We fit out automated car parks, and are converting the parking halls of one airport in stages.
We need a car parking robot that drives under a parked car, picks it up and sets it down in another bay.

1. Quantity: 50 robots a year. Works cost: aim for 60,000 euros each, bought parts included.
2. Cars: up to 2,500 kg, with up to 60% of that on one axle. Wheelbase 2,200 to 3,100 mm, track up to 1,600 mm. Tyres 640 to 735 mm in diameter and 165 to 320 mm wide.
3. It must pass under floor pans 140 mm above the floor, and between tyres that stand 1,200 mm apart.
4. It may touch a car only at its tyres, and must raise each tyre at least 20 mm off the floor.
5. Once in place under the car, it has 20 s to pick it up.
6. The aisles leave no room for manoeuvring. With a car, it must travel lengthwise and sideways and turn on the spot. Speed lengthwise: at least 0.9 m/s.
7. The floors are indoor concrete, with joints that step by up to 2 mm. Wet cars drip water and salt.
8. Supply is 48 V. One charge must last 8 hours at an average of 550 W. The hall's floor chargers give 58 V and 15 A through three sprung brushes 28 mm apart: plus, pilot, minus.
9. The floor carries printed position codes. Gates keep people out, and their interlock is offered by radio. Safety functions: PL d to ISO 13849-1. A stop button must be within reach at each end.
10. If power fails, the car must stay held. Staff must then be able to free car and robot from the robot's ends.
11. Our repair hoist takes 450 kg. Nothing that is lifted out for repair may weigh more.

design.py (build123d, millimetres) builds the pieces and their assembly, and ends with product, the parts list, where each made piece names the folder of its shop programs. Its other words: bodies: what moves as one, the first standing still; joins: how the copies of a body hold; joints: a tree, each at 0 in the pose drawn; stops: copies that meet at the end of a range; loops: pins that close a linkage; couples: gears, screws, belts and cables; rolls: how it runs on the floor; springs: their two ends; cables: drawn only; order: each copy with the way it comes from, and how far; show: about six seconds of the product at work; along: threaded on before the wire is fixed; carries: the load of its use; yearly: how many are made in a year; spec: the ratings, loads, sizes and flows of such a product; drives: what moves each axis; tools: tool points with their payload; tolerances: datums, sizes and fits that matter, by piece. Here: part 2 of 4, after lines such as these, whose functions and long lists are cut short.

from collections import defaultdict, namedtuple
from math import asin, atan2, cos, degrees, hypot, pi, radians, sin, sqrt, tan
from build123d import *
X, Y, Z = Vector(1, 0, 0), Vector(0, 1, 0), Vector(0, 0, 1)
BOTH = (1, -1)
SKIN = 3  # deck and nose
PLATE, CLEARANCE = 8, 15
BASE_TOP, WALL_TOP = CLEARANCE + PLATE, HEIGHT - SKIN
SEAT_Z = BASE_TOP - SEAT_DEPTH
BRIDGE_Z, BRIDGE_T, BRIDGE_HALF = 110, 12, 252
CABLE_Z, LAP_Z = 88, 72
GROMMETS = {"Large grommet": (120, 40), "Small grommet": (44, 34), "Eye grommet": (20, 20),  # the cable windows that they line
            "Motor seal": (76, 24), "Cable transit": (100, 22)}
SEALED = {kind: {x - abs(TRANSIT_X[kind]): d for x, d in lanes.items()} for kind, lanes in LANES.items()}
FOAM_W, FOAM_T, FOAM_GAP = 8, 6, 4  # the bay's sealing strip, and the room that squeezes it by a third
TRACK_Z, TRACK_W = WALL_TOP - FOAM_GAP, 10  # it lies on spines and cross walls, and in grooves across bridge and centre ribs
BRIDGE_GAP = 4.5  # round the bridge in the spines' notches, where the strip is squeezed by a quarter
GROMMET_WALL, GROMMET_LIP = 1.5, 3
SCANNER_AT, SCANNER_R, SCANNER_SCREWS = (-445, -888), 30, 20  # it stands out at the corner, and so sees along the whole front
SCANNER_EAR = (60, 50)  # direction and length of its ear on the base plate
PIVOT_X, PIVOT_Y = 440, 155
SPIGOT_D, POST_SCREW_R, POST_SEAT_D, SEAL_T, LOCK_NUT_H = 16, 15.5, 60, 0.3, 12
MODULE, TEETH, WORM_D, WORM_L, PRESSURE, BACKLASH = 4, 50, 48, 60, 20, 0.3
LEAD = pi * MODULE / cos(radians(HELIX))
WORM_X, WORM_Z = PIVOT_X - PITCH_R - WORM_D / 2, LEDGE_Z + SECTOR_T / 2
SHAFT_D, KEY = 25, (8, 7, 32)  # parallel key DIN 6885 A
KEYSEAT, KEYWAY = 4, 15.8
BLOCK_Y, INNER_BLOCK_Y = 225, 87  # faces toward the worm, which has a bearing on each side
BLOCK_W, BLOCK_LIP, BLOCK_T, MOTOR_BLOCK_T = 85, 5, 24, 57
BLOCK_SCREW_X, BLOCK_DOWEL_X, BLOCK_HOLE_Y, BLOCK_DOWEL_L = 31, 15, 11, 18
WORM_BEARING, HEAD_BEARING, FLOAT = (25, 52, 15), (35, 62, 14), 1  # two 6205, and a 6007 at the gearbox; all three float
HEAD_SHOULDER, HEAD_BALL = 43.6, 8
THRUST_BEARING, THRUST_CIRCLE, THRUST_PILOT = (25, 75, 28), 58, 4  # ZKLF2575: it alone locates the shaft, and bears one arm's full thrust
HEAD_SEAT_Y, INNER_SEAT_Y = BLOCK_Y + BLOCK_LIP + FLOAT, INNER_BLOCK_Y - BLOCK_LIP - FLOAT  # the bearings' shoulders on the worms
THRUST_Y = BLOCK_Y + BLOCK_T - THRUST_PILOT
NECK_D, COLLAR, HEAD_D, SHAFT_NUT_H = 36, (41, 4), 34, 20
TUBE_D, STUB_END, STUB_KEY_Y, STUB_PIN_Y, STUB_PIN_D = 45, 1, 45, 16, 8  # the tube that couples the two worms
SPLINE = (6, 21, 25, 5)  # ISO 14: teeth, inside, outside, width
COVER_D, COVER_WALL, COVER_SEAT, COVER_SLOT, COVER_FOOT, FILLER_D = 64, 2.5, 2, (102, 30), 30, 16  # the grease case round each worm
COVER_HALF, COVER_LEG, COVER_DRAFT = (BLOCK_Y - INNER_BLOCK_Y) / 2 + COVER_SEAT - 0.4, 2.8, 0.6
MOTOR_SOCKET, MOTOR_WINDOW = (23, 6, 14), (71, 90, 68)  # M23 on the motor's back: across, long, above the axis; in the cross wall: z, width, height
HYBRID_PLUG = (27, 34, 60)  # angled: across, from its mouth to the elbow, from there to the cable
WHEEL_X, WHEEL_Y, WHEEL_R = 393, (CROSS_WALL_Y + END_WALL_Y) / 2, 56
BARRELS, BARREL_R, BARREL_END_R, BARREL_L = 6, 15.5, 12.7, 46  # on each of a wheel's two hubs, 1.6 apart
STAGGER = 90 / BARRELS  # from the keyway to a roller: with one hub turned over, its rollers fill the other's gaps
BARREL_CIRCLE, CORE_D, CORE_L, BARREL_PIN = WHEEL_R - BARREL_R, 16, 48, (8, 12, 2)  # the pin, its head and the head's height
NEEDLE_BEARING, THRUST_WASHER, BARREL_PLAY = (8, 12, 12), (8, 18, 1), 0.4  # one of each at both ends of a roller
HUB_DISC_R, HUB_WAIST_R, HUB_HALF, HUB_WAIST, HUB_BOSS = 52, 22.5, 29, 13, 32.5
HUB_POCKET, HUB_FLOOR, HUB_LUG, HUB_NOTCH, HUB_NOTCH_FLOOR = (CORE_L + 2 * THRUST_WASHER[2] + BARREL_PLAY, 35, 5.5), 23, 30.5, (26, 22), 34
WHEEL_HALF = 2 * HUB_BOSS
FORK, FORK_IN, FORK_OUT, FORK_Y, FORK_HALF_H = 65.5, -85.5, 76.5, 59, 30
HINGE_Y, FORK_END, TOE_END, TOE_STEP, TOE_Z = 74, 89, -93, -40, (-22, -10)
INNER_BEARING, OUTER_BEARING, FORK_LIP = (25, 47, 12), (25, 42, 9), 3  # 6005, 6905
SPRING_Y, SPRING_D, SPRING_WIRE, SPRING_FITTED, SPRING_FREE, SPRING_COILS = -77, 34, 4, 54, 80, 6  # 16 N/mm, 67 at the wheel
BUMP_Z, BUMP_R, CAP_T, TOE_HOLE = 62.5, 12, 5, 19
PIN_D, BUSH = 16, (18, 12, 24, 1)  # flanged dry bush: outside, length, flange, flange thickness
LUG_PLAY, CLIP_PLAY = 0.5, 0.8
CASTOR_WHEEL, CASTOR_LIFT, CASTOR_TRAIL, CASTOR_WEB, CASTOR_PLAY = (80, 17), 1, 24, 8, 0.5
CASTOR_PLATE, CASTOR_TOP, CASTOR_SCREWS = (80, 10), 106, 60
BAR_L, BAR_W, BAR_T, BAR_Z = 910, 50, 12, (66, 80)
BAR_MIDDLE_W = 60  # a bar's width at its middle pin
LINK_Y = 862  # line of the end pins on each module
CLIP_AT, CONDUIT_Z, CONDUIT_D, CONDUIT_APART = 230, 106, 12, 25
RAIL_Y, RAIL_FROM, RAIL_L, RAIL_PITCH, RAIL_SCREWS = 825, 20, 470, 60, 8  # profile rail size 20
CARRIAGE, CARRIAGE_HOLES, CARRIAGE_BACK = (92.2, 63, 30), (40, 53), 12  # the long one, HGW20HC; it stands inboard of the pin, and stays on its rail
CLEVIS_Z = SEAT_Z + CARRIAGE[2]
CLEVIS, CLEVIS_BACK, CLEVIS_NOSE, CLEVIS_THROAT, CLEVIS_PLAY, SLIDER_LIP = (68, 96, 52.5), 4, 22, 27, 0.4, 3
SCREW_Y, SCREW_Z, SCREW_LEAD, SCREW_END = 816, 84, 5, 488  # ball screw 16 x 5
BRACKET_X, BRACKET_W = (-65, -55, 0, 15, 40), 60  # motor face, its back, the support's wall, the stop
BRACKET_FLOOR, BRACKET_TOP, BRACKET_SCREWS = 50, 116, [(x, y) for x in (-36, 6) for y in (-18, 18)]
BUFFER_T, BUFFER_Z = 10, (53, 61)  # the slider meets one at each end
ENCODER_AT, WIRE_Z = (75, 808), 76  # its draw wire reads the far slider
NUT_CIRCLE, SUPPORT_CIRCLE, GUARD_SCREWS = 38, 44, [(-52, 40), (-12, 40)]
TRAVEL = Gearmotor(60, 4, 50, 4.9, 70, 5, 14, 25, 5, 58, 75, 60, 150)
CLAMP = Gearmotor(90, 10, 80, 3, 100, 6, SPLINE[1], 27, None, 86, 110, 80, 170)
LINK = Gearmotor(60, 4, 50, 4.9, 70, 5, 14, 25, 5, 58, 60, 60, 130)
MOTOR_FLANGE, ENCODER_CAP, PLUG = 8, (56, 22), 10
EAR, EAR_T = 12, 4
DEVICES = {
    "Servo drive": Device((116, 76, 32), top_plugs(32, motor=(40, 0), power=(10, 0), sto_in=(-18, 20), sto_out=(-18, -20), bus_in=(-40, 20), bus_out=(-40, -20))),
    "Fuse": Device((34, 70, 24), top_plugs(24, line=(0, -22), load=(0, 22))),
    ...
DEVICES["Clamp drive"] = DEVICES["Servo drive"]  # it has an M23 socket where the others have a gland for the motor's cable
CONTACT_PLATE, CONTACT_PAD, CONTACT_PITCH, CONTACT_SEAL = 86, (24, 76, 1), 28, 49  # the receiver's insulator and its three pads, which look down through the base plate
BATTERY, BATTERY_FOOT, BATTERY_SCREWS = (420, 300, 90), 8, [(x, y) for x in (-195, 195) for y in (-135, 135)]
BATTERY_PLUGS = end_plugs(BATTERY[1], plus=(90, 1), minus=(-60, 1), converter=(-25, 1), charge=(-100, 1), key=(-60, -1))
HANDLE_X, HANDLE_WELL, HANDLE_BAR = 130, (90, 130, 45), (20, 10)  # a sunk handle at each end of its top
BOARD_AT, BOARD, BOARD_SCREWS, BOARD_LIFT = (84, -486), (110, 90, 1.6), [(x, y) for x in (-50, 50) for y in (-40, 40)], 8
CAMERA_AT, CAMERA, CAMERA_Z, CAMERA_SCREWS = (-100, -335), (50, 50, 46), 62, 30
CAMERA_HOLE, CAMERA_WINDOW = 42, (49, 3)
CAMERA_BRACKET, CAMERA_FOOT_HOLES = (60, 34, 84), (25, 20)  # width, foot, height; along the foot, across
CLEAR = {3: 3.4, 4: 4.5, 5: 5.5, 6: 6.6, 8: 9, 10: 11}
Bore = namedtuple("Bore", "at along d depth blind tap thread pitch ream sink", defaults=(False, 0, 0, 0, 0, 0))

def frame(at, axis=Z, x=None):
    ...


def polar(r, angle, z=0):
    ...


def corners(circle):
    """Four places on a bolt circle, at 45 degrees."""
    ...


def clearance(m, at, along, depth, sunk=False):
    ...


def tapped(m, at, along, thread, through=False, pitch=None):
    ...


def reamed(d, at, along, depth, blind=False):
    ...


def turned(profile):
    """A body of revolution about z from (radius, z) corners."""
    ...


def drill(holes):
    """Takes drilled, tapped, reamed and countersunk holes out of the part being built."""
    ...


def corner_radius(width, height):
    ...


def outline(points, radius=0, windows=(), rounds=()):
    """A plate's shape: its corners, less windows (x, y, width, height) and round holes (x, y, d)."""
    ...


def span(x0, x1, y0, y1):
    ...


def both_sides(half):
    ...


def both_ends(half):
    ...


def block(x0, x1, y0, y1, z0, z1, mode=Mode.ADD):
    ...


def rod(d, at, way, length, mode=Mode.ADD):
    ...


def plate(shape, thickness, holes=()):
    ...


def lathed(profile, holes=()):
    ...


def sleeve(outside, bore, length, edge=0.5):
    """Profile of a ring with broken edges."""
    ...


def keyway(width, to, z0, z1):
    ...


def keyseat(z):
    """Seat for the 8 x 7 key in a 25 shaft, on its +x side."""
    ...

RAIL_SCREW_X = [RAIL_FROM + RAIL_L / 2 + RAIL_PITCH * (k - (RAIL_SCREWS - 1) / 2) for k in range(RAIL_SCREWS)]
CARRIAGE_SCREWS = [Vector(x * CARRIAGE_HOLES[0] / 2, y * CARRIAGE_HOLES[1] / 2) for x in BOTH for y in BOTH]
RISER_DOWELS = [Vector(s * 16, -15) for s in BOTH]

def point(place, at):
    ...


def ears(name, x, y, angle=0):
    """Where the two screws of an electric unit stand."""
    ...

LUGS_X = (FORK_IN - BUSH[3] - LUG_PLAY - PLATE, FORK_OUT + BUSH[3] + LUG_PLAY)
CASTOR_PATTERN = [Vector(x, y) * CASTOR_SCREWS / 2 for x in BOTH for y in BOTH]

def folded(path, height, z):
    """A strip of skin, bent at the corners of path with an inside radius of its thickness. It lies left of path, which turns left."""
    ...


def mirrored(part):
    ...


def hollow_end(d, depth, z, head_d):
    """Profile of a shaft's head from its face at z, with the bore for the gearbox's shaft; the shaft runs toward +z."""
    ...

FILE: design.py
def spline_outline(play=0, tip_play=0):
    teeth, inside, outside, width = SPLINE
    half = (width - play) / 2
    root, top = sqrt(((inside - play) / 2)**2 - half**2), outside / 2 - tip_play
    return [Vector(x, y).rotate(Axis.Z, 360 * k / teeth) for k in range(teeth) for x, y in ((root, -half), (top, -half), (top, half), (root, half))]


WORM_TIP_R, WORM_ROOT_R = WORM_D / 2 + MODULE, WORM_D / 2 - 1.25 * MODULE
WORM_GROOVE = LEAD / 2 - 2.5 * MODULE * tan(radians(PRESSURE))  # wide at its root
WORM_Y = (PIVOT_Y - WORM_L / 2, PIVOT_Y + WORM_L / 2)
TUBE_HALF, NUT_Y = INNER_SEAT_Y - WORM_BEARING[2], THRUST_Y + THRUST_BEARING[2]
HEAD_END, NUT_END = BLOCK_Y + MOTOR_BLOCK_T - 2, NUT_Y + SHAFT_NUT_H + 1
SHAFT_RELIEF, RELIEF_D = (NUT_Y - 4, NUT_Y - 1), 22.7  # behind the thread M25 x 1.5
STUB_R, INNER_SEAT_R, HEAD_SEAT_R = SHAFT_D / 2 - 0.015, WORM_BEARING[0] / 2 + 0.005, HEAD_BEARING[0] / 2 + 0.005  # ground: f6, m5, m5
SPLINE_L = CLAMP.out - 1

# Each worm is cut on its own shaft. z runs outward from the middle of the drive: stub, bearing seat, neck, worm, neck, and the head or the nut's end.
WORM_BODY = [(0, STUB_END), (STUB_R - 1, STUB_END), (STUB_R, STUB_END + 1), (STUB_R, TUBE_HALF), (INNER_SEAT_R, TUBE_HALF + 1), (INNER_SEAT_R, INNER_SEAT_Y),
             (NECK_D / 2 - 2, INNER_SEAT_Y), (NECK_D / 2, INNER_SEAT_Y + 2), (NECK_D / 2, WORM_Y[0]), (WORM_TIP_R - 0.5, WORM_Y[0]), (WORM_TIP_R, WORM_Y[0] + 0.5),
             (WORM_TIP_R, WORM_Y[1] - 0.5), (WORM_TIP_R - 0.5, WORM_Y[1]), (NECK_D / 2, WORM_Y[1])]
WORM_HEAD = [(NECK_D / 2, HEAD_SEAT_Y - COLLAR[1]), (COLLAR[0] / 2, HEAD_SEAT_Y - COLLAR[1]), (COLLAR[0] / 2, HEAD_SEAT_Y), (HEAD_SEAT_R, HEAD_SEAT_Y),
             (HEAD_SEAT_R, HEAD_SEAT_Y + HEAD_BEARING[2]), (HEAD_D / 2, HEAD_SEAT_Y + HEAD_BEARING[2] + 2),
             *((r, HEAD_END - z) for r, z in reversed(hollow_end(CLAMP.shaft, CLAMP.out + 2, 0, HEAD_D)))]
WORM_TAIL = [(NECK_D / 2, THRUST_Y), (SHAFT_D / 2, THRUST_Y), (SHAFT_D / 2, SHAFT_RELIEF[0]), *((RELIEF_D / 2, z) for z in SHAFT_RELIEF), (SHAFT_D / 2, SHAFT_RELIEF[1]),
             (SHAFT_D / 2, NUT_END - 1), (SHAFT_D / 2 - 1, NUT_END), (0, NUT_END)]


def stub_pin_hole(d, z):
    """Drilled through tube and stub together, with the stack pressed shut."""
    return Bore(Vector(0, d / 2, z), -Y, STUB_PIN_D, d)


def worm(end):
    """One start; its groove passes the key's side half way along. Its flanks are lapped and polished after hardening."""
    depth = 2.25 * MODULE + 0.5
    mouth = WORM_GROOVE / 2 + depth * tan(radians(PRESSURE))
    section = Face(Wire.make_polygon([(WORM_ROOT_R, 0, -WORM_GROOVE / 2), (WORM_ROOT_R + depth, 0, -mouth), (WORM_ROOT_R + depth, 0, mouth), (WORM_ROOT_R, 0, WORM_GROOVE / 2)]))
    turn = Solid.sweep(section, Edge.make_helix(LEAD, LEAD, WORM_D / 2), is_frenet=True)
    with BuildPart() as shaft:
        add(Rot(0, 0, 135) * turned([*WORM_BODY, *end]))
        for k in range(-3, 3):
            add(Pos(0, 0, PIVOT_Y + k * LEAD) * turn, mode=Mode.SUBTRACT)
        keyseat(STUB_KEY_Y)
        drill([stub_pin_hole(SHAFT_D, STUB_PIN_Y)])
        if end is WORM_HEAD:
            extrude(Pos(0, 0, HEAD_END) * Face(Wire.make_polygon(spline_outline())), SPLINE_L, dir=-Z, mode=Mode.SUBTRACT)
    return shaft.part


def make_worm_right():
    return worm(WORM_HEAD)


def make_worm_left():
    return mirrored(worm(WORM_TAIL))


THRUST_TUBE = both_ends([(SHAFT_D / 2, TUBE_HALF - 0.5), (SHAFT_D / 2 + 0.5, TUBE_HALF), (NECK_D / 2 - 2, TUBE_HALF), (TUBE_D / 2, TUBE_HALF - 6.5)])[::-1]
TUBE_HOLES = [stub_pin_hole(TUBE_D, s * STUB_PIN_Y) for s in BOTH]
WASHER_T = 6
SHAFT_WASHER = sleeve(30, CLEAR[8], WASHER_T, 0.3)


def make_thrust_tube():
    """Its keyway drives and times the second worm. Under a car the worms' thrusts meet in it; its pins hold them together as the arms fold."""
    with BuildPart() as tube:
        add(turned(THRUST_TUBE))
        keyway(KEY[0], KEYWAY, -TUBE_HALF, TUBE_HALF)
        drill(TUBE_HOLES)
    return tube.part


def make_shaft_washer():
    return lathed(SHAFT_WASHER)


BLOCK_SPAN = (-BLOCK_W / 2, BLOCK_W / 2, SEAT_Z - WORM_Z, BRIDGE_Z - WORM_Z)
BLOCK_LIP_D, COVER_SEAT_D = 45, COVER_D + 0.6
BLOCK_HOLES = [*(tapped(8, (s * BLOCK_SCREW_X, y, BLOCK_HOLE_Y), way, 16) for s in BOTH for y, way in ((BLOCK_SPAN[2], Y), (BLOCK_SPAN[3], -Y))),
               *(reamed(8.05, (s * BLOCK_DOWEL_X, BLOCK_SPAN[2], BLOCK_HOLE_Y), Y, 12.5, blind=True) for s in BOTH)]
MOTOR_BLOCK_HOLES = BLOCK_HOLES + [tapped(CLAMP.screw, p + MOTOR_BLOCK_T * Z, -Z, 14) for p in corners(CLAMP.circle)]
THRUST_FLOOR = BLOCK_T - THRUST_PILOT
THRUST_BLOCK_HOLES = BLOCK_HOLES + [tapped(6, p + THRUST_FLOOR * Z, -Z, THRUST_FLOOR, through=True) for p in corners(THRUST_CIRCLE)]
BEARING_SEATS = [(WORM_BEARING[1], BLOCK_LIP)]  # diameter and floor of each
MOTOR_SEATS, THRUST_SEATS = [(HEAD_BEARING[1], BLOCK_LIP), (CLAMP.pilot, MOTOR_BLOCK_T - CLAMP.rim - 1)], [(THRUST_BEARING[1], THRUST_FLOOR)]


def bearing_housing(thickness, seats, holes):
    """Seats behind a lip, and a recess for the worm's cover before it; y is up."""
    bore = [(0, 0), (COVER_SEAT_D / 2, 0), (COVER_SEAT_D / 2, COVER_SEAT), (BLOCK_LIP_D / 2, COVER_SEAT), (BLOCK_LIP_D / 2, seats[0][1])]
    for (d, floor), mouth in zip(seats, [*(z for _, z in seats[1:]), thickness]):
        bore += [(d / 2, floor), (d / 2, mouth - 0.5), (d / 2 + 0.5, mouth)]
    with BuildPart() as housing:
        block(*BLOCK_SPAN, 0, thickness)
        add(turned([*bore, (0, thickness)]), mode=Mode.SUBTRACT)
        drill(holes)
    return housing.part


def make_bearing_block():
    return bearing_housing(BLOCK_T, BEARING_SEATS, BLOCK_HOLES)


def make_motor_block():
    return bearing_housing(MOTOR_BLOCK_T, MOTOR_SEATS, MOTOR_BLOCK_HOLES)


def make_thrust_block():
    return bearing_housing(BLOCK_T, THRUST_SEATS, THRUST_BLOCK_HOLES)


def cover_bore():
    """It widens from the middle toward each end."""
    waist = COVER_D / 2 - COVER_WALL
    mouth = waist + COVER_HALF * tan(radians(COVER_DRAFT))
    return turned([(0, -COVER_HALF), (mouth, -COVER_HALF), (waist, 0), (mouth, COVER_HALF), (0, COVER_HALF)])


def cover_slot():
    length, height = COVER_SLOT
    return Solid.extrude_taper((Plane.YZ.offset(COVER_D / 4) * outline(span(-height / 2, height / 2, -length / 2, length / 2), 1)).face(), COVER_D / 2 * X, -COVER_DRAFT)


def make_worm_cover():
    """Holds grease round the worm, and grit off it. The sector enters by the slot at +x; its legs stand on the seat and keep it upright. y is up."""
    wall, top, lean = COVER_D / 2 - 2 * COVER_WALL, BLOCK_SPAN[3] - 1, tan(radians(COVER_DRAFT))
    filler = lambda r, slope: frame((0, 0, 0), Y) * turned([(0, wall), (r, wall), (r + slope * (top - wall), top), (0, top)])
    with BuildPart() as cover:
        rod(COVER_D, -COVER_HALF * Z, Z, 2 * COVER_HALF)
        with BuildSketch(Plane.XZ.offset(COVER_D / 4)):
            with Locations((-COVER_FOOT / 2, 0), (COVER_FOOT / 2, 0)):
                Rectangle(COVER_LEG, COVER_SLOT[0])
        extrude(amount=-BLOCK_SPAN[2] - COVER_D / 4, taper=COVER_DRAFT)
        add(filler(FILLER_D / 2, -lean))
        add([cover_bore(), cover_slot(), filler(FILLER_D / 2 - COVER_WALL, lean)], mode=Mode.SUBTRACT)
    return cover.part


# ================================================================ wheel unit

HUB_BLANK = [(SHAFT_D / 2, 0.5 - HUB_BOSS), (SHAFT_D / 2 + 0.5, -HUB_BOSS), (15.25, -HUB_BOSS), (15.75, 0.5 - HUB_BOSS), (17.75, -HUB_HALF), (HUB_DISC_R - 1, -HUB_HALF), (HUB_DISC_R, 1 - HUB_HALF),
             (HUB_DISC_R, -HUB_WAIST), (HUB_WAIST_R, -HUB_WAIST)]
HUB_BLANK += [(r, -z) for r, z in reversed(HUB_BLANK)]


def barrel_frames(hand):
    """Each roller's middle on the hub: z along the roller, x away from the hub's axis."""
    return [Rot(0, 0, hand * STAGGER + k * 360 / BARRELS) * frame(BARREL_CIRCLE * X, Z + hand * Y, X) for k in range(BARRELS)]


def hub_pocket_outlines():
    """Seen from outside, x along the roller: its pocket, and the notches at the ends of its pin."""
    length, width, radius = HUB_POCKET
    return outline(span(-length / 2, length / 2, -width / 2, width / 2), radius), [
        outline(span(s * HUB_LUG, s * (HUB_LUG + HUB_NOTCH[0]), -HUB_NOTCH[1] / 2, HUB_NOTCH[1] / 2), radius) for s in BOTH]


def hub_holes(hand):
    return [Bore(point(f, (0, 0, HUB_LUG)), point(f, (0, 0, -1)) - f.position, BARREL_PIN[0] - 0.2, 2 * HUB_LUG + 1, ream=BARREL_PIN[0]) for f in barrel_frames(hand)]


def make_mecanum_hub_right():
    pocket, notches = hub_pocket_outlines()
    with BuildPart() as hub:
        add(turned(HUB_BLANK))
        for roller in barrel_frames(1):
            for shape, floor in ((pocket, HUB_FLOOR), *((notch, HUB_NOTCH_FLOOR) for notch in notches)):
                add(roller * frame((floor - BARREL_CIRCLE) * X, X, Z) * Solid.extrude(shape.face(), WHEEL_R * Z), mode=Mode.SUBTRACT)
        drill(hub_holes(1))
        keyway(KEY[0], KEYWAY, -HUB_BOSS, HUB_BOSS)
    return hub.part


def make_mecanum_hub_left():
    return mirrored(make_mecanum_hub_right())


ROLLER_CORE = [(r, z - CORE_L / 2) for r, z in sleeve(CORE_D, NEEDLE_BEARING[1], CORE_L, 0.3)]


def make_roller_core():
    """Knurled and primed under the tread; the mould holds it by its bare ends."""
    return lathed(ROLLER_CORE)


def make_roller_tread():
    """The barrel whose outline, at 45 degrees, lies on the wheel's circle."""
    half = BARREL_L / 2
    with BuildPart() as tread:
        with BuildSketch(Plane.XZ):
            with BuildLine():
                ThreePointArc((BARREL_END_R, -half), (BARREL_R, 0), (BARREL_END_R, half))
                Polyline((BARREL_END_R, half), (CORE_D / 2, half), (CORE_D / 2, -half), (BARREL_END_R, -half))
            make_face()
        revolve(axis=Axis.Z)
    return tread.part


INNER_SEAT = -FORK - FORK_LIP - INNER_BEARING[2]
WHEEL_SHAFT_Z = (INNER_SEAT - 4, WHEEL_HALF + OUTER_BEARING[2] - 0.5)
WHEEL_SHAFT = [*hollow_end(TRAVEL.shaft, TRAVEL.out, WHEEL_SHAFT_Z[0], 31), (15.5, INNER_SEAT), (SHAFT_D / 2, INNER_SEAT),
               (SHAFT_D / 2, WHEEL_SHAFT_Z[1] - 1), (SHAFT_D / 2 - 1, WHEEL_SHAFT_Z[1]), (0, WHEEL_SHAFT_Z[1])]
WHEEL_SHAFT_HOLES = [tapped(8, (0, 0, WHEEL_SHAFT_Z[1]), -Z, 16)]
WHEEL_SHAFT_KEYWAY = (TRAVEL.key, 9.3, WHEEL_SHAFT_Z[0], WHEEL_SHAFT_Z[0] + 21)  # DIN 6885 for 14
WHEEL_RING = sleeve(31, SHAFT_D + 0.2, FORK + FORK_LIP - WHEEL_HALF, 0.3)


def make_wheel_shaft():
    with BuildPart() as shaft:
        add(turned(WHEEL_SHAFT))
        drill(WHEEL_SHAFT_HOLES)
        keyway(*WHEEL_SHAFT_KEYWAY)
        for s in BOTH:
            keyseat(s * HUB_BOSS)
    return shaft.part


def make_wheel_ring():
    return lathed(WHEEL_RING)


TOE_SHOULDER, TOE_ROOT, TOE_HALF, FORK_LIP_D = -FORK_Y + 2, -FORK_Y - 12, 20, 43


def carrier_outline():
    """From above: a frame round the wheel that narrows to the toe."""
    return outline([(FORK_IN, FORK_END), (FORK_IN, TOE_ROOT), (-TOE_HALF, TOE_END), (TOE_HALF, TOE_END), (FORK_OUT, TOE_ROOT), (FORK_OUT, FORK_END)])


def carrier_window():
    return outline(span(-FORK, FORK, -FORK_Y, FORK_Y), 9)


CARRIER_HOLES = [Bore(Vector(0, SPRING_Y, TOE_Z[1]), -Z, TOE_HOLE, TOE_Z[1] - TOE_Z[0]),
                 reamed(BUSH[0], (FORK_IN, HINGE_Y, 0), X, FORK_OUT - FORK_IN),
                 *(tapped(TRAVEL.screw, (FORK_IN, p.X, p.Y), X, 10) for p in corners(TRAVEL.circle))]


def make_wheel_carrier():
    seat, pilot, lip = INNER_BEARING[1] / 2, TRAVEL.pilot / 2, FORK_LIP_D / 2
    with BuildPart() as carrier:
        extrude(carrier_outline(), FORK_HALF_H, both=True)
        extrude(carrier_window(), FORK_HALF_H, both=True, mode=Mode.SUBTRACT)
        block(FORK_IN, FORK_OUT, TOE_END, TOE_SHOULDER, TOE_Z[1], FORK_HALF_H, Mode.SUBTRACT)
        block(FORK_IN, FORK_OUT, TOE_END, TOE_STEP, -FORK_HALF_H, TOE_Z[0], Mode.SUBTRACT)
        add(frame((0, 0, 0), X) * turned([(0, FORK_IN), (pilot + 0.5, FORK_IN), (pilot, FORK_IN + 0.5), (pilot, INNER_SEAT), (seat, INNER_SEAT), (seat, -FORK - FORK_LIP),
                                          (lip, -FORK - FORK_LIP), (lip, 0), (OUTER_BEARING[1] / 2, 0), (OUTER_BEARING[1] / 2, FORK_OUT - 0.5),
                                          (OUTER_BEARING[1] / 2 + 0.5, FORK_OUT), (0, FORK_OUT)]), mode=Mode.SUBTRACT)
        drill(CARRIER_HOLES)
    return carrier.part


def pin_profile(grip, neck=12, groove=1.4, beyond=4.5):
    """A headed pin from z = 0 under its head, with a groove at grip: unless said otherwise, that of a DIN 6799 clip of 12."""
    r, tip = PIN_D / 2 - 0.025, grip + beyond
    return [(0, -4), (10.5, -4), (11, -3.5), (11, 0), (r, 0), (r, grip), (neck / 2, grip), (neck / 2, grip + groove), (r, grip + groove), (r, tip - 1), (r - 1, tip), (0, tip)]


HINGE_GRIP, LINK_GRIP = LUGS_X[1] + PLATE - LUGS_X[0] + CLIP_PLAY, BAR_Z[1] + BAR_T - BAR_Z[0] + CLIP_PLAY
HINGE_PIN, LINK_PIN = pin_profile(HINGE_GRIP), pin_profile(LINK_GRIP)


def make_hinge_pin():
    return lathed(HINGE_PIN)


SPRING_Z = WHEEL_R + TOE_Z[1]
CAP_Z = SPRING_Z + SPRING_FITTED
SPRING_POST = [(4.25, BASE_TOP), (6.2, BASE_TOP), (6.5, BASE_TOP + 0.3), (6.5, BUMP_Z), (BUMP_R, BUMP_Z), (BUMP_R, CAP_Z), (SPRING_D / 2, CAP_Z),
               (SPRING_D / 2, CAP_Z + CAP_T - 0.5), (SPRING_D / 2 - 0.5, CAP_Z + CAP_T), (4.25, CAP_Z + CAP_T)]


def make_spring_post():
    """Its cap holds the spring down; its shoulder is the bump stop, which is met only on a sill."""
    return lathed(SPRING_POST)


def make_wheel_spring():
    return ring(SPRING_D, SPRING_D - 2 * SPRING_WIRE, SPRING_FITTED)


# ================================================================ scissor link


def scissor_bar_outline():
    """It is widest at its middle pin, where it is bent most; its flanks are tangent to the end eyes."""
    taper = degrees(atan2(BAR_MIDDLE_W, BAR_L) - asin(BAR_W / hypot(BAR_MIDDLE_W, BAR_L)))
    with BuildSketch() as shape:
        with BuildLine():
            eye = CenterArc((BAR_L / 2, 0), BAR_W / 2, taper - 90, 180 - 2 * taper)
            Line((0, -BAR_MIDDLE_W / 2), eye @ 0)
            Line(eye @ 1, (0, BAR_MIDDLE_W / 2))
            mirror(about=Plane.YZ)
        make_face()
    return shape.sketch


BAR_HOLES = [*(reamed(BUSH[0], (k * BAR_L / 2, 0, BAR_T), -Z, BAR_T) for k in (-1, 0, 1)), *(tapped(5, (s * CLIP_AT, 0, BAR_T), -Z, BAR_T, through=True) for s in BOTH)]


def make_scissor_bar():
    return plate(scissor_bar_outline(), BAR_T, BAR_HOLES)


def make_link_pin():
    return lathed(LINK_PIN)


CLEVIS_GRIP, CLEVIS_NECK, CLEVIS_GROOVE = 3, 14, 5.6  # a set screw bears in the groove
CLEVIS_PIN = pin_profile(CLEVIS_GRIP, CLEVIS_NECK, CLEVIS_GROOVE, 47)


def make_clevis_pin():
    return lathed(CLEVIS_PIN)


CLEVIS_SPACER = sleeve(28, PIN_D + 0.3, BAR_T + BUSH[3], 0.3)


def make_clevis_spacer():
    return lathed(CLEVIS_SPACER)


CLEVIS_SLOT = (BAR_Z[0] - CLEVIS_PLAY - CLEVIS_Z, BAR_Z[1] + BAR_T + CLEVIS_PLAY - CLEVIS_Z)
KEEPER_Z = CLEVIS[2] - CLEVIS_GRIP - CLEVIS_GROOVE / 2
NUT_AT, NUT_D = Vector(-CLEVIS[0] / 2 - CLEVIS_BACK, SCREW_Y - LINK_Y, SCREW_Z - CLEVIS_Z), 28
SLIDER_SLOT = [RAIL_Y - LINK_Y + s * (CARRIAGE[1] + 0.16) / 2 for s in (-1, 1)]  # its lips take the yaw moment to the carriage's sides


def clevis_holes(back):
    """The pin, its set screw, and the carriage's pattern, whose front pair runs through the lower cheek."""
    foot = [p + (back, RAIL_Y - LINK_Y) for p in CARRIAGE_SCREWS]
    return [reamed(PIN_D, (0, 0, CLEVIS[2]), -Z, CLEVIS[2] + SLIDER_LIP), tapped(5, (0, CLEVIS_NOSE, KEEPER_Z), -Y, CLEVIS_NOSE - CLEVIS_NECK / 2, through=True),
            *(tapped(5, p, Z, CLEVIS_SLOT[0], through=True) if p.Y > -CLEVIS_THROAT else tapped(5, p, Z, 10) for p in foot)]


WIRE_AT = Vector(CLEVIS[0] / 2 + CLEVIS_BACK, ENCODER_AT[1] - LINK_Y, WIRE_Z - CLEVIS_Z)
CLEVIS_HOLES = [*clevis_holes(CARRIAGE_BACK), tapped(4, WIRE_AT, -X, 11.5), *(reamed(8.05, p + (CARRIAGE_BACK, RAIL_Y - LINK_Y), Z, 14.5, blind=True) for p in RISER_DOWELS)]
SLIDER_HOLES = clevis_holes(-CARRIAGE_BACK) + [tapped(5, NUT_AT + (0, p.X, p.Y), X, 8) for p in corners(NUT_CIRCLE)]


def clevis_outline(back):
    half = CLEVIS[0] / 2
    return Pos(back, 0) * outline(both_sides([(half, CLEVIS_NOSE - CLEVIS[1]), (half, CLEVIS_NOSE - 14), (half - 14, CLEVIS_NOSE)]), 2)


def clevis(holes, back, nut=False):
    """Its origin lies under the pin; +y points into the gap."""
    with BuildPart() as part:
        extrude(clevis_outline(back), CLEVIS[2], dir=Z)
        block(-CLEVIS[0], CLEVIS[0], -CLEVIS_THROAT, CLEVIS_NOSE, *CLEVIS_SLOT, Mode.SUBTRACT)
        if nut:
            extrude(clevis_outline(back), SLIDER_LIP, dir=-Z)
            block(-CLEVIS[0], CLEVIS[0], *SLIDER_SLOT, -SLIDER_LIP, 0, Mode.SUBTRACT)
            rod(NUT_D, NUT_AT, X, CLEVIS[0], Mode.SUBTRACT)
        drill(holes)
    return part.part


def make_link_clevis():
    return clevis(CLEVIS_HOLES, CLEVIS_BACK)


def make_link_slider():
    return clevis(SLIDER_HOLES, -CLEVIS_BACK, nut=True)


RISER = (54, 70, CARRIAGE[2])  # two dowels run through base plate, riser and clevis, and take the slider's force
RISER_HOLES = [*(clearance(5, p, Z, RISER[2]) for p in CARRIAGE_SCREWS), *(reamed(8.05, p, Z, RISER[2]) for p in RISER_DOWELS)]


def make_clevis_riser():
    return plate(outline(span(-RISER[0] / 2, RISER[0] / 2, -RISER[1] / 2, RISER[1] / 2)), RISER[2], RISER_HOLES)


SUPPORT_D = 36  # pilot of an FK12 screw support
BRACKET_HOLES = [*(tapped(6, (x, y, SEAT_Z), Z, 15.5) for x, y in BRACKET_SCREWS), *(tapped(4, (x, BRACKET_W / 2, z), -Y, 11) for x, z in GUARD_SCREWS),
                 *(tapped(LINK.screw, (BRACKET_X[0], p.X, SCREW_Z + p.Y), X, BRACKET_X[1] - BRACKET_X[0], through=True) for p in corners(LINK.circle)),
                 *(tapped(4, (BRACKET_X[3], p.X, SCREW_Z + p.Y), -X, BRACKET_X[3] - BRACKET_X[2], through=True) for p in corners(SUPPORT_CIRCLE))]


def drive_bracket_outline():
    """From the side, before the walls are cut free: the carriage's end and its grease nipple run in under the nose."""
    face, _, _, wall, nose = BRACKET_X
    with BuildSketch() as shape:
        add(outline([(face, SEAT_Z), (wall, SEAT_Z), (wall, BUFFER_Z[0]), (nose, BUFFER_Z[0]), (nose, BRACKET_TOP), (face, BRACKET_TOP)]))
        fillet([v for v in shape.vertices() if (v.X, v.Y) == (wall, BUFFER_Z[0])], 8.5)
    return Plane.XZ * shape.sketch


def make_drive_bracket():
    """Holds the link's gearmotor and the screw's bearing in line; its nose carries the slider's inner buffer"""
    shape = drive_bracket_outline()
    with BuildPart() as bracket:
        extrude(shape, BRACKET_W / 2, both=True)
        for x0, x1, floor in ((*BRACKET_X[1:3], BRACKET_FLOOR), (*BRACKET_X[3:], BUFFER_Z[1])):
            block(x0, x1, -BRACKET_W / 2, BRACKET_W / 2, floor, BRACKET_TOP, Mode.SUBTRACT)
        for x0, x1, d in ((*BRACKET_X[:2], LINK.pilot), (*BRACKET_X[2:4], SUPPORT_D)):
            rod(d, (x0, 0, SCREW_Z), X, x1 - x0, Mode.SUBTRACT)
        drill(BRACKET_HOLES)
    return bracket.part


def coupling_guard_outline():
    return outline(span(BRACKET_X[0], BRACKET_X[3], BASE_TOP + 5, BRACKET_TOP), 3, rounds=[(x, z, CLEAR[4]) for x, z in GUARD_SCREWS])


def make_coupling_guard():
    """Closes the bracket toward the gap"""
    return plate(coupling_guard_outline(), SKIN)


# ================================================================ electrics


def make_io_board():
    return plate(outline(span(-BOARD[0] / 2, BOARD[0] / 2, -BOARD[1] / 2, BOARD[1] / 2), rounds=[(x, y, 3.2) for x, y in BOARD_SCREWS]), BOARD[2])


CAMERA_PATH = [(0, CAMERA_BRACKET[2]), (0, 0), (CAMERA_BRACKET[1], 0)]
CAMERA_HOLE_Z = CAMERA_Z + CAMERA[2] / 2 + 6 - BASE_TOP


def make_camera_bracket():
    """An angle: x along its foot, y up, z across."""
    with BuildPart() as bracket:
        add(folded(CAMERA_PATH, CAMERA_BRACKET[0], -CAMERA_BRACKET[0] / 2))
        for s in BOTH:
            rod(CLEAR[4], (CAMERA_FOOT_HOLES[0], 0, s * CAMERA_FOOT_HOLES[1]), Y, SKIN, Mode.SUBTRACT)
            rod(CLEAR[4], (0, CAMERA_HOLE_Z, s * CAMERA_SCREWS / 2), X, SKIN, Mode.SUBTRACT)
    return bracket.part


# ================================================================ bought parts


def ring(outside, bore, length, z=0):
    return lathed([(bore / 2, z), (outside / 2, z), (outside / 2, z + length), (bore / 2, z + length)])


def hexagon(flats, z, height, mode=Mode.ADD):
    add(Solid.extrude(Face(Wire.make_polygon([polar(flats / sqrt(3), 60 * k, z) for k in range(6)])), height * Z), mode=mode)

def make_screw(standard, m, length):
    r, head = m / 2, {3: 5.5, 4: 7, 5: 8.5, 6: 10, 8: 13, 10: 16}[m] / 2
    top, crown = {"ISO4762": (m, [(r, 0), (head, 0), (head, 0.9 * m), (head - 0.1 * m, m)]),
                  "ISO10642": (0, [(r, -0.62 * m), (1.12 * m, 0)]),
                  "ISO7380": (0.55 * m, [(r, 0), (0.95 * m, 0), (0.95 * m, 0.08 * m), (0.75 * m, 0.35 * m), (0.4 * m, 0.55 * m)])}[standard]
    with BuildPart() as screw:
        add(turned([(0, -length), (r - 0.5, -length), (r, 0.5 - length), *crown, (0, top)]))
        hexagon(0.78 * m if standard == "ISO4762" else 0.62 * m, top - 0.4 * m, 0.4 * m, Mode.SUBTRACT)
    return screw.part


def make_set_screw():
    with BuildPart() as screw:
        add(turned([(0, -8), (2, -8), (2.5, -7.5), (2.5, 0), (0, 0)]))
        hexagon(2.5, -2.5, 2.5, Mode.SUBTRACT)
    return screw.part


def make_dowel(d, length):
    return lathed([(0, 0), (0.4 * d, 0), (d / 2, d / 10), (d / 2, length - d / 10), (0.4 * d, length), (0, length)])


PULL_THREAD = [tapped(5, (0, 0, 0), Z, 8)]


def make_pull_dowel(length):
    return lathed([(0, 0), (3.6, 0), (4, 0.4), (4, length - 0.8), (3.2, length), (0, length)], PULL_THREAD)


def make_spring_pin(d, length):
    return lathed(sleeve(d, 0.6 * d, length, 0.3))


ROLLER_CLIP, ROLLER_GRIP = (6, 12, 0.7), 2 * HUB_LUG + 0.3  # DIN 6799: groove, outside, thickness


def make_roller_pin():
    """From z = 0 under its head; it slides into both lugs."""
    (d, head, high), neck, groove, tip = BARREL_PIN, ROLLER_CLIP[0] / 2, ROLLER_GRIP + ROLLER_CLIP[2] + 0.1, ROLLER_GRIP + 2.5
    r = d / 2 - 0.01
    return lathed([(0, -high), (head / 2 - 0.5, -high), (head / 2, 0.5 - high), (head / 2, 0), (r, 0), (r, ROLLER_GRIP), (neck, ROLLER_GRIP), (neck, groove),
                   (r, groove), (r, tip - 0.5), (r - 0.5, tip), (0, tip)])


def make_foam_frame(x, y):
    """Sealing strip laid round a rectangle, its middle x and y from the centre."""
    with BuildPart() as strip:
        for half, mode in ((FOAM_W / 2, Mode.ADD), (-FOAM_W / 2, Mode.SUBTRACT)):
            block(-x - half, x + half, -y - half, y + half, 0, FOAM_T, mode)
    return strip.part


def make_bridge_gasket():
    """The same strip, laid through a spine's notch."""
    half, floor = BRIDGE_HALF + BRIDGE_GAP, BRIDGE_Z - BRIDGE_GAP
    with BuildPart() as strip:
        for inset, mode in ((0, Mode.ADD), (FOAM_T, Mode.SUBTRACT)):
            block(-FOAM_W / 2, FOAM_W / 2, inset - half, half - inset, floor + inset, TRACK_Z, mode)
    return strip.part


def make_drain_plug():
    """Flush with both faces of the base plate; water seeps out through its sintered disc."""
    with BuildPart() as plug:
        add(turned([(0, 0), (5, 0), (5, PLATE - 0.5), (4.5, PLATE), (2.5, PLATE), (2.5, PLATE - 2), (0, PLATE - 2)]))
        hexagon(5, 0, 4, Mode.SUBTRACT)
    return plug.part


def make_link_buffer():
    with BuildPart() as buffer:
        block(0, BUFFER_T, -BRACKET_W / 2, BRACKET_W / 2, *BUFFER_Z)
    return buffer.part


def make_hybrid_plug():
    """Its mouth lies at z = 0, and the cable leaves along x."""
    d, elbow, outlet = HYBRID_PLUG
    with BuildPart() as plug:
        rod(d, (0, 0, 0), Z, elbow + d / 2)
        rod(d - 2, elbow * Z, X, outlet)
        rod(MOTOR_SOCKET[0], (0, 0, 0), Z, MOTOR_SOCKET[1], Mode.SUBTRACT)
    return plug.part


STOP_HEAD = 6.4


def make_stop_bolt():
    with BuildPart() as bolt:
        hexagon(16, 0, STOP_HEAD)
        rod(10, (0, 0, 0), -Z, 20)
    return bolt.part


def make_grommet(kind):
    """It lines a window in a plate that lies between z = 0 and PLATE. A sealed one is slit, closes round each lead, and has plugs for spare ways."""
    w, h = GROMMETS[kind]
    shape = lambda more: outline(span(-w / 2 - more, w / 2 + more, -h / 2 - more, h / 2 + more), corner_radius(w, h) + more)
    with BuildPart() as grommet:
        extrude(shape(0), PLATE, dir=Z)
        for z in (-GROMMET_WALL, PLATE):
            extrude(Pos(0, 0, z) * shape(GROMMET_LIP), GROMMET_WALL, dir=Z)
        for x, d in SEALED.get(kind, {}).items():
            rod(d, (x, 0, -PLATE), Z, 3 * PLATE, Mode.SUBTRACT)
        if kind not in SEALED:
            extrude(shape(-GROMMET_WALL), 2 * PLATE, both=True, mode=Mode.SUBTRACT)
    return grommet.part


def make_nut(flats, thread, height):
    with BuildPart() as nut:
        hexagon(flats, 0, height)
        rod(thread, (0, 0, 0), Z, height, Mode.SUBTRACT)
    return nut.part


def make_lock_nut(thread, face, outside, height):
    with BuildPart() as nut:
        add(turned([(thread / 2, 0), (face / 2, 0), (outside / 2, 2.6), (outside / 2, height), (thread / 2, height)]))
        with PolarLocations(outside / 2, 4):
            Box(5, 6, 2 * height + 2, mode=Mode.SUBTRACT)
    return nut.part


def make_clip(groove, outside, thick):
    with BuildPart() as clip:
        add(ring(outside, groove, thick))
        block(0, outside, -0.43 * groove, 0.43 * groove, 0, thick, Mode.SUBTRACT)
    return clip.part


def make_key():
    with BuildPart() as key:
        with BuildSketch():
            SlotOverall(KEY[2], KEY[0])
        extrude(amount=KEY[1])
    return key.part


def make_bush():
    (_, length, flange, thick), outside = BUSH, BUSH[0] + 0.04  # sold oversize for an H7 bore
    return lathed([(PIN_D / 2 + 0.02, 0.5 - thick), (PIN_D / 2 + 0.5, -thick), (flange / 2, -thick), (flange / 2, 0), (outside / 2, 0), (outside / 2, length - thick), (PIN_D / 2 + 0.02, length - thick)])


def make_inner_ring(size, shoulder):
    return lathed(sleeve(shoulder, size[0], size[2], 0.4))


def make_outer_ring(size, shoulder):
    with BuildPart() as outer:
        add(turned(sleeve(size[1], shoulder + 0.6, size[2], 0.4)))
        add([ring(size[1] - 6, shoulder, 0.3, z) for z in (0, size[2] - 0.3)], mode=Mode.SUBTRACT)  # the seals lie below the faces
    return outer.part


def ball_row(play):
    bore, outside, width = HEAD_BEARING
    return Pos(0, 0, width / 2) * Solid.make_torus((bore + outside) / 4, HEAD_BALL / 2 + play)


def make_head_inner_ring():
    race = make_inner_ring(HEAD_BEARING, HEAD_SHOULDER)
    with BuildPart() as inner:
        add(race)
        add(ball_row(0))
    return inner.part


def make_head_outer_ring():
    race = make_outer_ring(HEAD_BEARING, HEAD_SHOULDER)
    with BuildPart() as outer:
        add(race)
        add(ball_row(0.04), mode=Mode.SUBTRACT)
    return outer.part


def make_thrust_outer_ring():
    _, outside, width = THRUST_BEARING
    return lathed(sleeve(outside, 41, width, 0.4), [clearance(6, p, Z, width) for p in corners(THRUST_CIRCLE)])


def make_needle_bearing():
    bore, outside, width = NEEDLE_BEARING
    return lathed(sleeve(outside + 0.03, bore + 0.04, width, 0.4))  # a drawn cup is sold oversize


def make_thrust_washer():
    bore, outside, thick = THRUST_WASHER
    return ring(outside, bore + 0.2, thick)


CASTOR_AXLE = Vector(0, CASTOR_TRAIL, CASTOR_LIFT + CASTOR_WHEEL[0] / 2)
CASTOR_THREADS = [tapped(8, p + CASTOR_TOP * Z, -Z, CASTOR_PLATE[1], through=True) for p in CASTOR_PATTERN]
SWIVEL_Z = (84, CASTOR_TOP - CASTOR_PLATE[1])


def king_pin(play):
    low, high = SWIVEL_Z
    return turned([(0, low + 2 - play), (25 + play, low + 2 - play), (25 + play, low + 7 + play), (20 + play, low + 7 + play), (20 + play, high), (0, high)])


def make_castor_plate():
    side, thick = CASTOR_PLATE
    with BuildPart() as top:
        extrude(Pos(0, 0, CASTOR_TOP) * outline(span(-side / 2, side / 2, -side / 2, side / 2), 10), thick, dir=-Z)
        add(king_pin(0))
        drill(CASTOR_THREADS)
    return top.part


def make_castor_fork():
    low, high = SWIVEL_Z
    web = [(-25, low), (CASTOR_TRAIL - 14, CASTOR_AXLE.Z - 14), (CASTOR_TRAIL + 14, CASTOR_AXLE.Z - 14), (CASTOR_TRAIL + 14, low)]
    with BuildPart() as fork:
        rod(70, low * Z, Z, high - low - 0.1)
        extrude(Plane.YZ * outline(web), CASTOR_WEB / 2, both=True)
        add(king_pin(0.04), mode=Mode.SUBTRACT)
        rod(15.06, CASTOR_AXLE - CASTOR_WEB * X, X, 2 * CASTOR_WEB, Mode.SUBTRACT)
    return fork.part


def make_castor_wheels():
    r, width, first = CASTOR_WHEEL[0] / 2, CASTOR_WHEEL[1], CASTOR_WEB / 2 + CASTOR_PLAY
    half = [(7.5, CASTOR_WEB / 2 + 0.1), (12, CASTOR_WEB / 2 + 0.1)]
    for a in (first, first + width + CASTOR_PLAY):
        half += [(12, a), (r - 1, a), (r, a + 1), (r, a + width - 1), (r - 1, a + width), (12, a + width)]
    half[-1] = (0, half[-1][1])
    with BuildPart() as wheels:
        add(frame(CASTOR_AXLE, X) * turned(both_ends(half)))
    return wheels.part


def make_taper_cone():
    return lathed([(22.5, 0.8), (23.3, 0), (29, 0), (29, 2), (34.4, 4.5), (30.4, 19), (26, 19), (26, 20), (22.5, 20)])


def make_taper_cup():
    return lathed([(34.45, 4.5), (37.5, 4.5), (37.5, 19.2), (36.7, 20), (30.2, 20), (30.45, 19)])


def make_sealing_ring():
    """Clamped behind a cone; its rim runs on the cup."""
    return lathed([(22.5, 0), (22.5, -SEAL_T), (31, -SEAL_T), (36.6, 4.45), (36.1, 4.45), (30.9, 0)])


def motor_plug(g):
    """Place, diameter and length of the socket for the hybrid cable, on the motor's back."""
    d, length, above = MOTOR_SOCKET if g is CLAMP else (18, PLUG, 0)
    return Vector(above, 0, -g.gearbox - g.motor), d, length


def make_gearmotor(g):
    """Planetary gearbox, servo, brake and encoder; the flange's face lies on z = 0."""
    half, back = g.frame / 2, -g.gearbox - g.motor
    with BuildPart() as case:
        extrude(outline(span(-g.flange / 2, g.flange / 2, -g.flange / 2, g.flange / 2), g.corner, rounds=[(p.X, p.Y, CLEAR[g.screw]) for p in corners(g.circle)]), MOTOR_FLANGE, dir=-Z)
        rod(g.body, (0, 0, 0), -Z, g.gearbox)
        add(ring(g.pilot, 41, g.rim))
        cross = both_sides(both_ends([(half, half - 11), (half - 11, half - 11), (half - 11, half)]))
        extrude(Pos(0, 0, -g.gearbox) * outline(cross, 2), g.motor - ENCODER_CAP[1], dir=-Z)
        rod(ENCODER_CAP[0], (0, 0, back), Z, ENCODER_CAP[1])
        at, d, length = motor_plug(g)
        rod(d, at, -Z, length)
        rod(g.shaft + 0.1, (0, 0, 0), -Z, 20, Mode.SUBTRACT)
        rod(g.shaft + 6.1, (0, 0, -13.8), -Z, 6.2, Mode.SUBTRACT)
    return case.part


def make_output_shaft(g):
    with BuildPart() as shaft:
        rod(g.shaft - 0.03, (0, 0, -19.9), Z, g.out + 19.9)  # h8, and its key h9
        rod(g.shaft + 6, (0, 0, -19.9), Z, 6)
        if g.key:
            with BuildSketch(Plane(((g.shaft - g.key - 1) / 2, 0, g.out / 2 + g.key / 2 - 2), Z, X)):
                SlotOverall(g.out - 8, g.key - 0.03)
            extrude(amount=g.key)
        else:
            extrude(Pos(0, 0, 1) * Face(Wire.make_polygon(spline_outline(0.08, 0.3))), g.out - 1, dir=Z)
    return shaft.part


def make_rail():
    section = both_sides([(10, 0), (10, 6), (7.5, 8.5), (7.5, 11), (10, 13.5), (10, 17.5)])
    with BuildPart() as rail:
        extrude(Plane.YZ.offset(RAIL_FROM) * outline(section), RAIL_L, dir=X)
        drill(RAIL_HOLES)
    return rail.part


RAIL_HOLES = [tapped(6, (x, 0, 0), Z, 11) for x in RAIL_SCREW_X]


def make_carriage():
    length, width, height = CARRIAGE
    groove = both_sides([(10.03, 0), (10.03, 6.02), (7.53, 8.52), (7.53, 10.98), (10.03, 13.48), (10.03, 17.53)])
    with BuildPart() as carriage:
        block(-length / 2, length / 2, -21, 21, 4.6, height - 1)
        block(-32.6, 32.6, -width / 2, width / 2, height - 10, height)
        rod(7, (-length / 2, 0, height - 6), -X, 12)  # grease nipple
        extrude(Plane.YZ * outline(groove), length, both=True, mode=Mode.SUBTRACT)
        drill([clearance(5, p + height * Z, -Z, 10) for p in CARRIAGE_SCREWS])
    return carriage.part


def make_ball_screw():
    """Along z, which is the module's x."""
    shoulder = BRACKET_X[3] + 12
    with BuildPart() as screw:
        add(turned([(0, -27), (5, -27), (5, -10), (6, -10), (6, shoulder), (8, shoulder), (8, SCREW_END - 1), (7, SCREW_END), (0, SCREW_END)]))
        block(-5, 5, 4.5, 6, -27, -14, Mode.SUBTRACT)  # flat for the coupling's set screw
    return screw.part


def make_ball_nut():
    with BuildPart() as nut:
        rod(48, (0, 0, 0), -Z, 10)
        block(-24, 24, -20, 20, -10, 0, Mode.INTERSECT)
        rod(NUT_D, (0, 0, 0), Z, 40)
        drill([Bore(-10 * Z, Z, 16.05, 50), *(clearance(5, p, -Z, 10) for p in corners(NUT_CIRCLE))])
    return nut.part


def make_screw_support():
    with BuildPart() as support:
        extrude(outline(span(-22, 22, -22, 22), 5, rounds=[(p.X, p.Y, CLEAR[4]) for p in corners(SUPPORT_CIRCLE)]), 10, dir=Z)
        rod(SUPPORT_D, (0, 0, 0), -Z, 17)
        rod(19.05, (0, 0, 10), -Z, 27, Mode.SUBTRACT)
    return support.part


def make_support_sleeve():
    return lathed([(6, -25), (11, -25), (11, -17.05), (9.5, -17.05), (9.5, 10.05), (11, 10.05), (11, 12), (6, 12)])


COUPLING_HOLES = [tapped(5, (0, 15, z), -Y, 10, through=True) for z in (6.5, 33.5)]


def make_coupling():
    with BuildPart() as coupling:
        add(turned([(7, 0), (15, 0), (15, 13), (19, 13), (19, 27), (15, 27), (15, 40), (5, 40), (5, 20), (7, 20)]))
        keyway(LINK.key, 9.3, 0, 20)
        drill(COUPLING_HOLES)
    return coupling.part


def make_conduit_clip(height):
    with BuildPart() as clip:
        extrude(outline(span(-12, 12, -22, 22), 4), height + 9, dir=Z)
        for s in BOTH:
            rod(CONDUIT_D + 0.5, (-12, s * CONDUIT_APART / 2, height), X, 24, Mode.SUBTRACT)
        rod(CLEAR[5], (0, 0, 0), Z, height + 9, Mode.SUBTRACT)
        rod(10, (0, 0, 8), Z, height + 1, Mode.SUBTRACT)
    return clip.part


def socket_size(key):
    return MOTOR_SOCKET[:2] if key == "motor" else (13, PLUG)


def add_plugs(plugs):
    for key, (at, way) in plugs.items():
        d, length = socket_size(key)
        rod(d, at - way, way, length + 1)


def make_device(name):
    (w, l, h), plugs = DEVICES[name]
    with BuildPart() as unit:
        extrude(outline(span(-w / 2, w / 2, -l / 2, l / 2), 3), h, dir=Z)
        extrude(outline(span(-w / 2 - EAR, w / 2 + EAR, -l / 2 + 6, l / 2 - 6), 3, rounds=[(p.X, p.Y, CLEAR[4]) for p in ears(name, 0, 0)]), EAR_T, dir=Z)
        add_plugs(plugs)
        if name in ("Servo drive", "Clamp drive", "Converter"):  # cooling ribs
            for s in BOTH:
                for z in range(8, h - 4, 6):
                    block(-w / 2 + 30, w / 2 - 8, s * l / 2 - 4, s * l / 2 + 4, z, z + 3, Mode.SUBTRACT)
        if name == "Charge receiver":
            half, (across, long, proud) = CONTACT_PLATE / 2, CONTACT_PAD
            for side, mode in ((CONTACT_SEAL + TRACK_W / 2, Mode.SUBTRACT), (CONTACT_SEAL - TRACK_W / 2, Mode.ADD)):  # groove for the sealing strip
                block(-side, side, -side, side, 0, FOAM_GAP, mode)
            extrude(outline(span(-half, half, -half, half), 10), PLATE - proud, dir=-Z)
            for x in (-CONTACT_PITCH, 0, CONTACT_PITCH):  # plus, pilot and minus
                block(x - across / 2, x + across / 2, -long / 2, long / 2, -PLATE, proud - PLATE)
    return unit.part


def make_battery():
    w, l, h = BATTERY
    with BuildPart() as battery:
        extrude(outline(span(-w / 2, w / 2, -l / 2, l / 2), 8), h, dir=Z)
        for x, y in BATTERY_SCREWS:  # in wells, open to the top
            rod(CLEAR[6], (x, y, 0), Z, h, Mode.SUBTRACT)
            rod(18, (x, y, BATTERY_FOOT), Z, h, Mode.SUBTRACT)
        for x in (-HANDLE_X, HANDLE_X):
            across, long, deep = HANDLE_WELL
            extrude(Pos(x, 0, h) * outline(span(-across / 2, across / 2, -long / 2, long / 2), 10), deep, dir=-Z, mode=Mode.SUBTRACT)
            block(x - HANDLE_BAR[0] / 2, x + HANDLE_BAR[0] / 2, -long / 2, long / 2, h - HANDLE_BAR[1], h)
        add_plugs(BATTERY_PLUGS)
    return battery.part


def make_board_spacer():
    with BuildPart() as spacer:
        hexagon(5.5, 0, BOARD_LIFT)
        rod(3, (0, 0, 0), -Z, 5)
        rod(3, (0, 0, BOARD_LIFT), -Z, 6, Mode.SUBTRACT)
    return spacer.part


CAMERA_HOLES = [tapped(4, (s * CAMERA_SCREWS / 2, CAMERA[1] / 2, CAMERA_HOLE_Z + BASE_TOP - CAMERA_Z), -Y, 9) for s in BOTH]
CAMERA_PLUG = (Vector(CAMERA[0] / 2, 0, CABLE_Z - CAMERA_Z), X)


def make_camera():
    w, l, h = CAMERA
    with BuildPart() as camera:
        extrude(outline(span(-w / 2, w / 2, -l / 2, l / 2), 4), h, dir=Z)
        add(ring(44, 28, 6, -6))  # ring light
        rod(20, (0, 0, 0), -Z, 10)
        add_plugs({"data": CAMERA_PLUG})
        drill(CAMERA_HOLES)
    return camera.part


def make_camera_window():
    d, thick = CAMERA_WINDOW
    return lathed([(0, 0), (d / 2, 0), (d / 2, thick), (0, thick)])


SCANNER_HOLES = [tapped(4, (s * SCANNER_SCREWS / 2, 0, 0), Z, 10) for s in BOTH]
SCANNER_PLUGS = {name: (polar(SCANNER_R, SCANNER_EAR[0] + aside, 22), polar(1, SCANNER_EAR[0] + aside)) for name, aside in (("data", -15), ("ossd", 15))}


def make_scanner():
    with BuildPart() as scanner:
        add(turned([(0, 0), (18, 0), (18, 6), (SCANNER_R, 6), (SCANNER_R, 34), (27, 36), (24, 53), (27, 53), (27, 57), (0, 57)]))
        add_plugs(SCANNER_PLUGS)
        drill(SCANNER_HOLES)
    return scanner.part


BUTTON_BACK = 34


def make_stop_button():
    with BuildPart() as button:
        add(turned([(0, -BUTTON_BACK), (9.5, -BUTTON_BACK), (9.5, -16), (11, -16), (11, 0), (15, 0), (15, 8), (11, 8), (11, 14), (29, 16), (30, 24), (26, 29), (14, 33), (0, 34)]))
    return button.part


def make_push_button():
    return lathed([(0, -BUTTON_BACK), (9.5, -BUTTON_BACK), (9.5, -16), (11, -16), (11, 0), (14.5, 0), (14.5, 5), (13, 8), (11, 8), (11, 11), (0, 11.5)])


def pane_holes(apart):
    return [tapped(4, (s * apart / 2, 0, 0), -Z, 8) for s in BOTH]


def make_pane(size, apart, depth):
    """A unit that is screwed behind the fascia and looks through it."""
    w, h = size
    with BuildPart() as unit:
        block(-apart / 2 - 6, apart / 2 + 6, -h / 2 - 3, h / 2 + 3, -depth, 0)
        block(0.5 - w / 2, w / 2 - 0.5, 0.5 - h / 2, h / 2 - 0.5, 0, SKIN)
        add_plugs({"data": (-depth * Z, -Z)})
        drill(pane_holes(apart))
    return unit.part


def make_aerial():
    with BuildPart() as aerial:
        add(turned([(0, -14), (5, -14), (5, 0), (7.5, 0), (7.5, 12), (5, 15), (0, 15)]))
        add(frame(9 * Z, X * 1.2 + Z) * turned([(0, 0), (4.5, 0), (4, 62), (2.5, 64), (0, 64)]))
    return aerial.part


SENSOR_L = 45


def make_sensor():
    return lathed([(0, -SENSOR_L), (5, -SENSOR_L), (5, -35), (6, -35), (6, -0.5), (5.5, 0), (0, 0)])


def make_gland():
    with BuildPart() as gland:
        add(turned([(0, -PLATE), (6, -PLATE), (6, 0), (7, 0), (7, 13), (5, 16), (0, 16)]))
        hexagon(15, 0, 10)
        rod(4.5, -PLATE * Z, Z, PLATE + 16, Mode.SUBTRACT)
    return gland.part


def make_link_socket():
    with BuildPart() as socket:
        add(turned([(0, -14), (8, -14), (8, 0), (8.5, 0), (8.5, 12), (0, 12)]))
        hexagon(20, 0, 4)
    return socket.part


# ================================================================ where each copy goes, and in what order

places, bodies = defaultdict(list), defaultdict(list)
joins, joints, couples, loops, stops, springs, drives, tools, under_tyres, tyres, cables, order = ([] for _ in range(12))
SCREWS = {"ISO4762": "Cap screw", "ISO10642": "Sunk screw", "ISO7380": "Button screw"}
LOCKED = ("ISO4762 M4x10", "ISO4762 M5x16", "ISO4762 M6x20", "ISO4762 M6x40", "ISO4762 M8x20", "ISO4762 M8x90", "ISO4762 M10x45",  # they turn or shake, or are too short to keep their preload
          "ISO10642 M5x45", "ISO10642 M6x16", "ISO10642 M6x20", "ISO10642 M8x20", "ISO10642 M8x25")
HAND = {1: "right", -1: "left"}


def xyz(v):
    return [round(c, 4) + 0 for c in v]


class Site:
    """Where pieces go together: a frame of reference, the body that they belong to, and the steps so far."""

    def __init__(self, at, body, steps):
        self.at, self.body, self.steps = at, body, steps

    def within(self, at=Location(), body=None):
        return Site(self.at * at, body or self.body, self.steps)

    def aside(self, at=Location(), body=None):
        return Site(self.at * at, body or self.body, [])

    def point(self, p):
        return xyz(point(self.at, p))

    def way(self, v):
        return xyz(point(self.at, v) - self.at.position)

    def copy(self, piece, at, body=None):
        places[piece].append(self.at * at)
        bodies[body or self.body].append(f"{piece}-{len(places[piece])}")
        return bodies[body or self.body][-1]

    def step(self, names, way=None, travel=150):
        self.steps.append({"put": names} | ({"from": self.way(way), "travel": travel} if way is not None else {}))
        return names

    def put(self, piece, at, way=None, travel=150, body=None):
        return self.step([self.copy(piece, at, body)], way, travel)[0]

    def put_all(self, piece, ats, way, travel=150):
        return self.step([self.copy(piece, at) for at in ats], way, travel)

    def pair(self, fixed, moving, at, body, way, travel=150):
        """Both parts of a bought unit that moves."""
        return self.step([self.copy(fixed, at), self.copy(moving, at, body)], way, travel)

    def screw(self, name, spots, way, past=10):
        """Screws whose heads bear at spots, and that come from way."""
        standard, size = name.split()
        return self.put_all(f"{SCREWS[standard]}{' with thread lock' * (name in LOCKED)} {size}", [frame(p, way) for p in spots], way, int(size.split("x")[1]) + past)

    def bring(self, group, name, way=None, travel=150, path=()):
        self.steps.append({"group": name, "steps": group.steps})
        self.step(["@" + name], way, travel)
        if path:
            self.steps[-1]["path"] = [self.way(move) for move in path]

    def joint(self, name, kind, moves, at, axis, **more):
        joints.append({"name": name, "type": kind, "on": self.body, "moves": moves, "at": self.point(at), "axis": self.way(axis), **more})


def join(kind, one, *others):
    joins.extend([one, other, kind] for other in others)


def across(y):
    return frame((0, y + PLATE / 2, 0), -Y, X)


def lengthwise(x, way=1):
    return frame((x - way * PLATE / 2, 0, 0), way * X, way * Y)
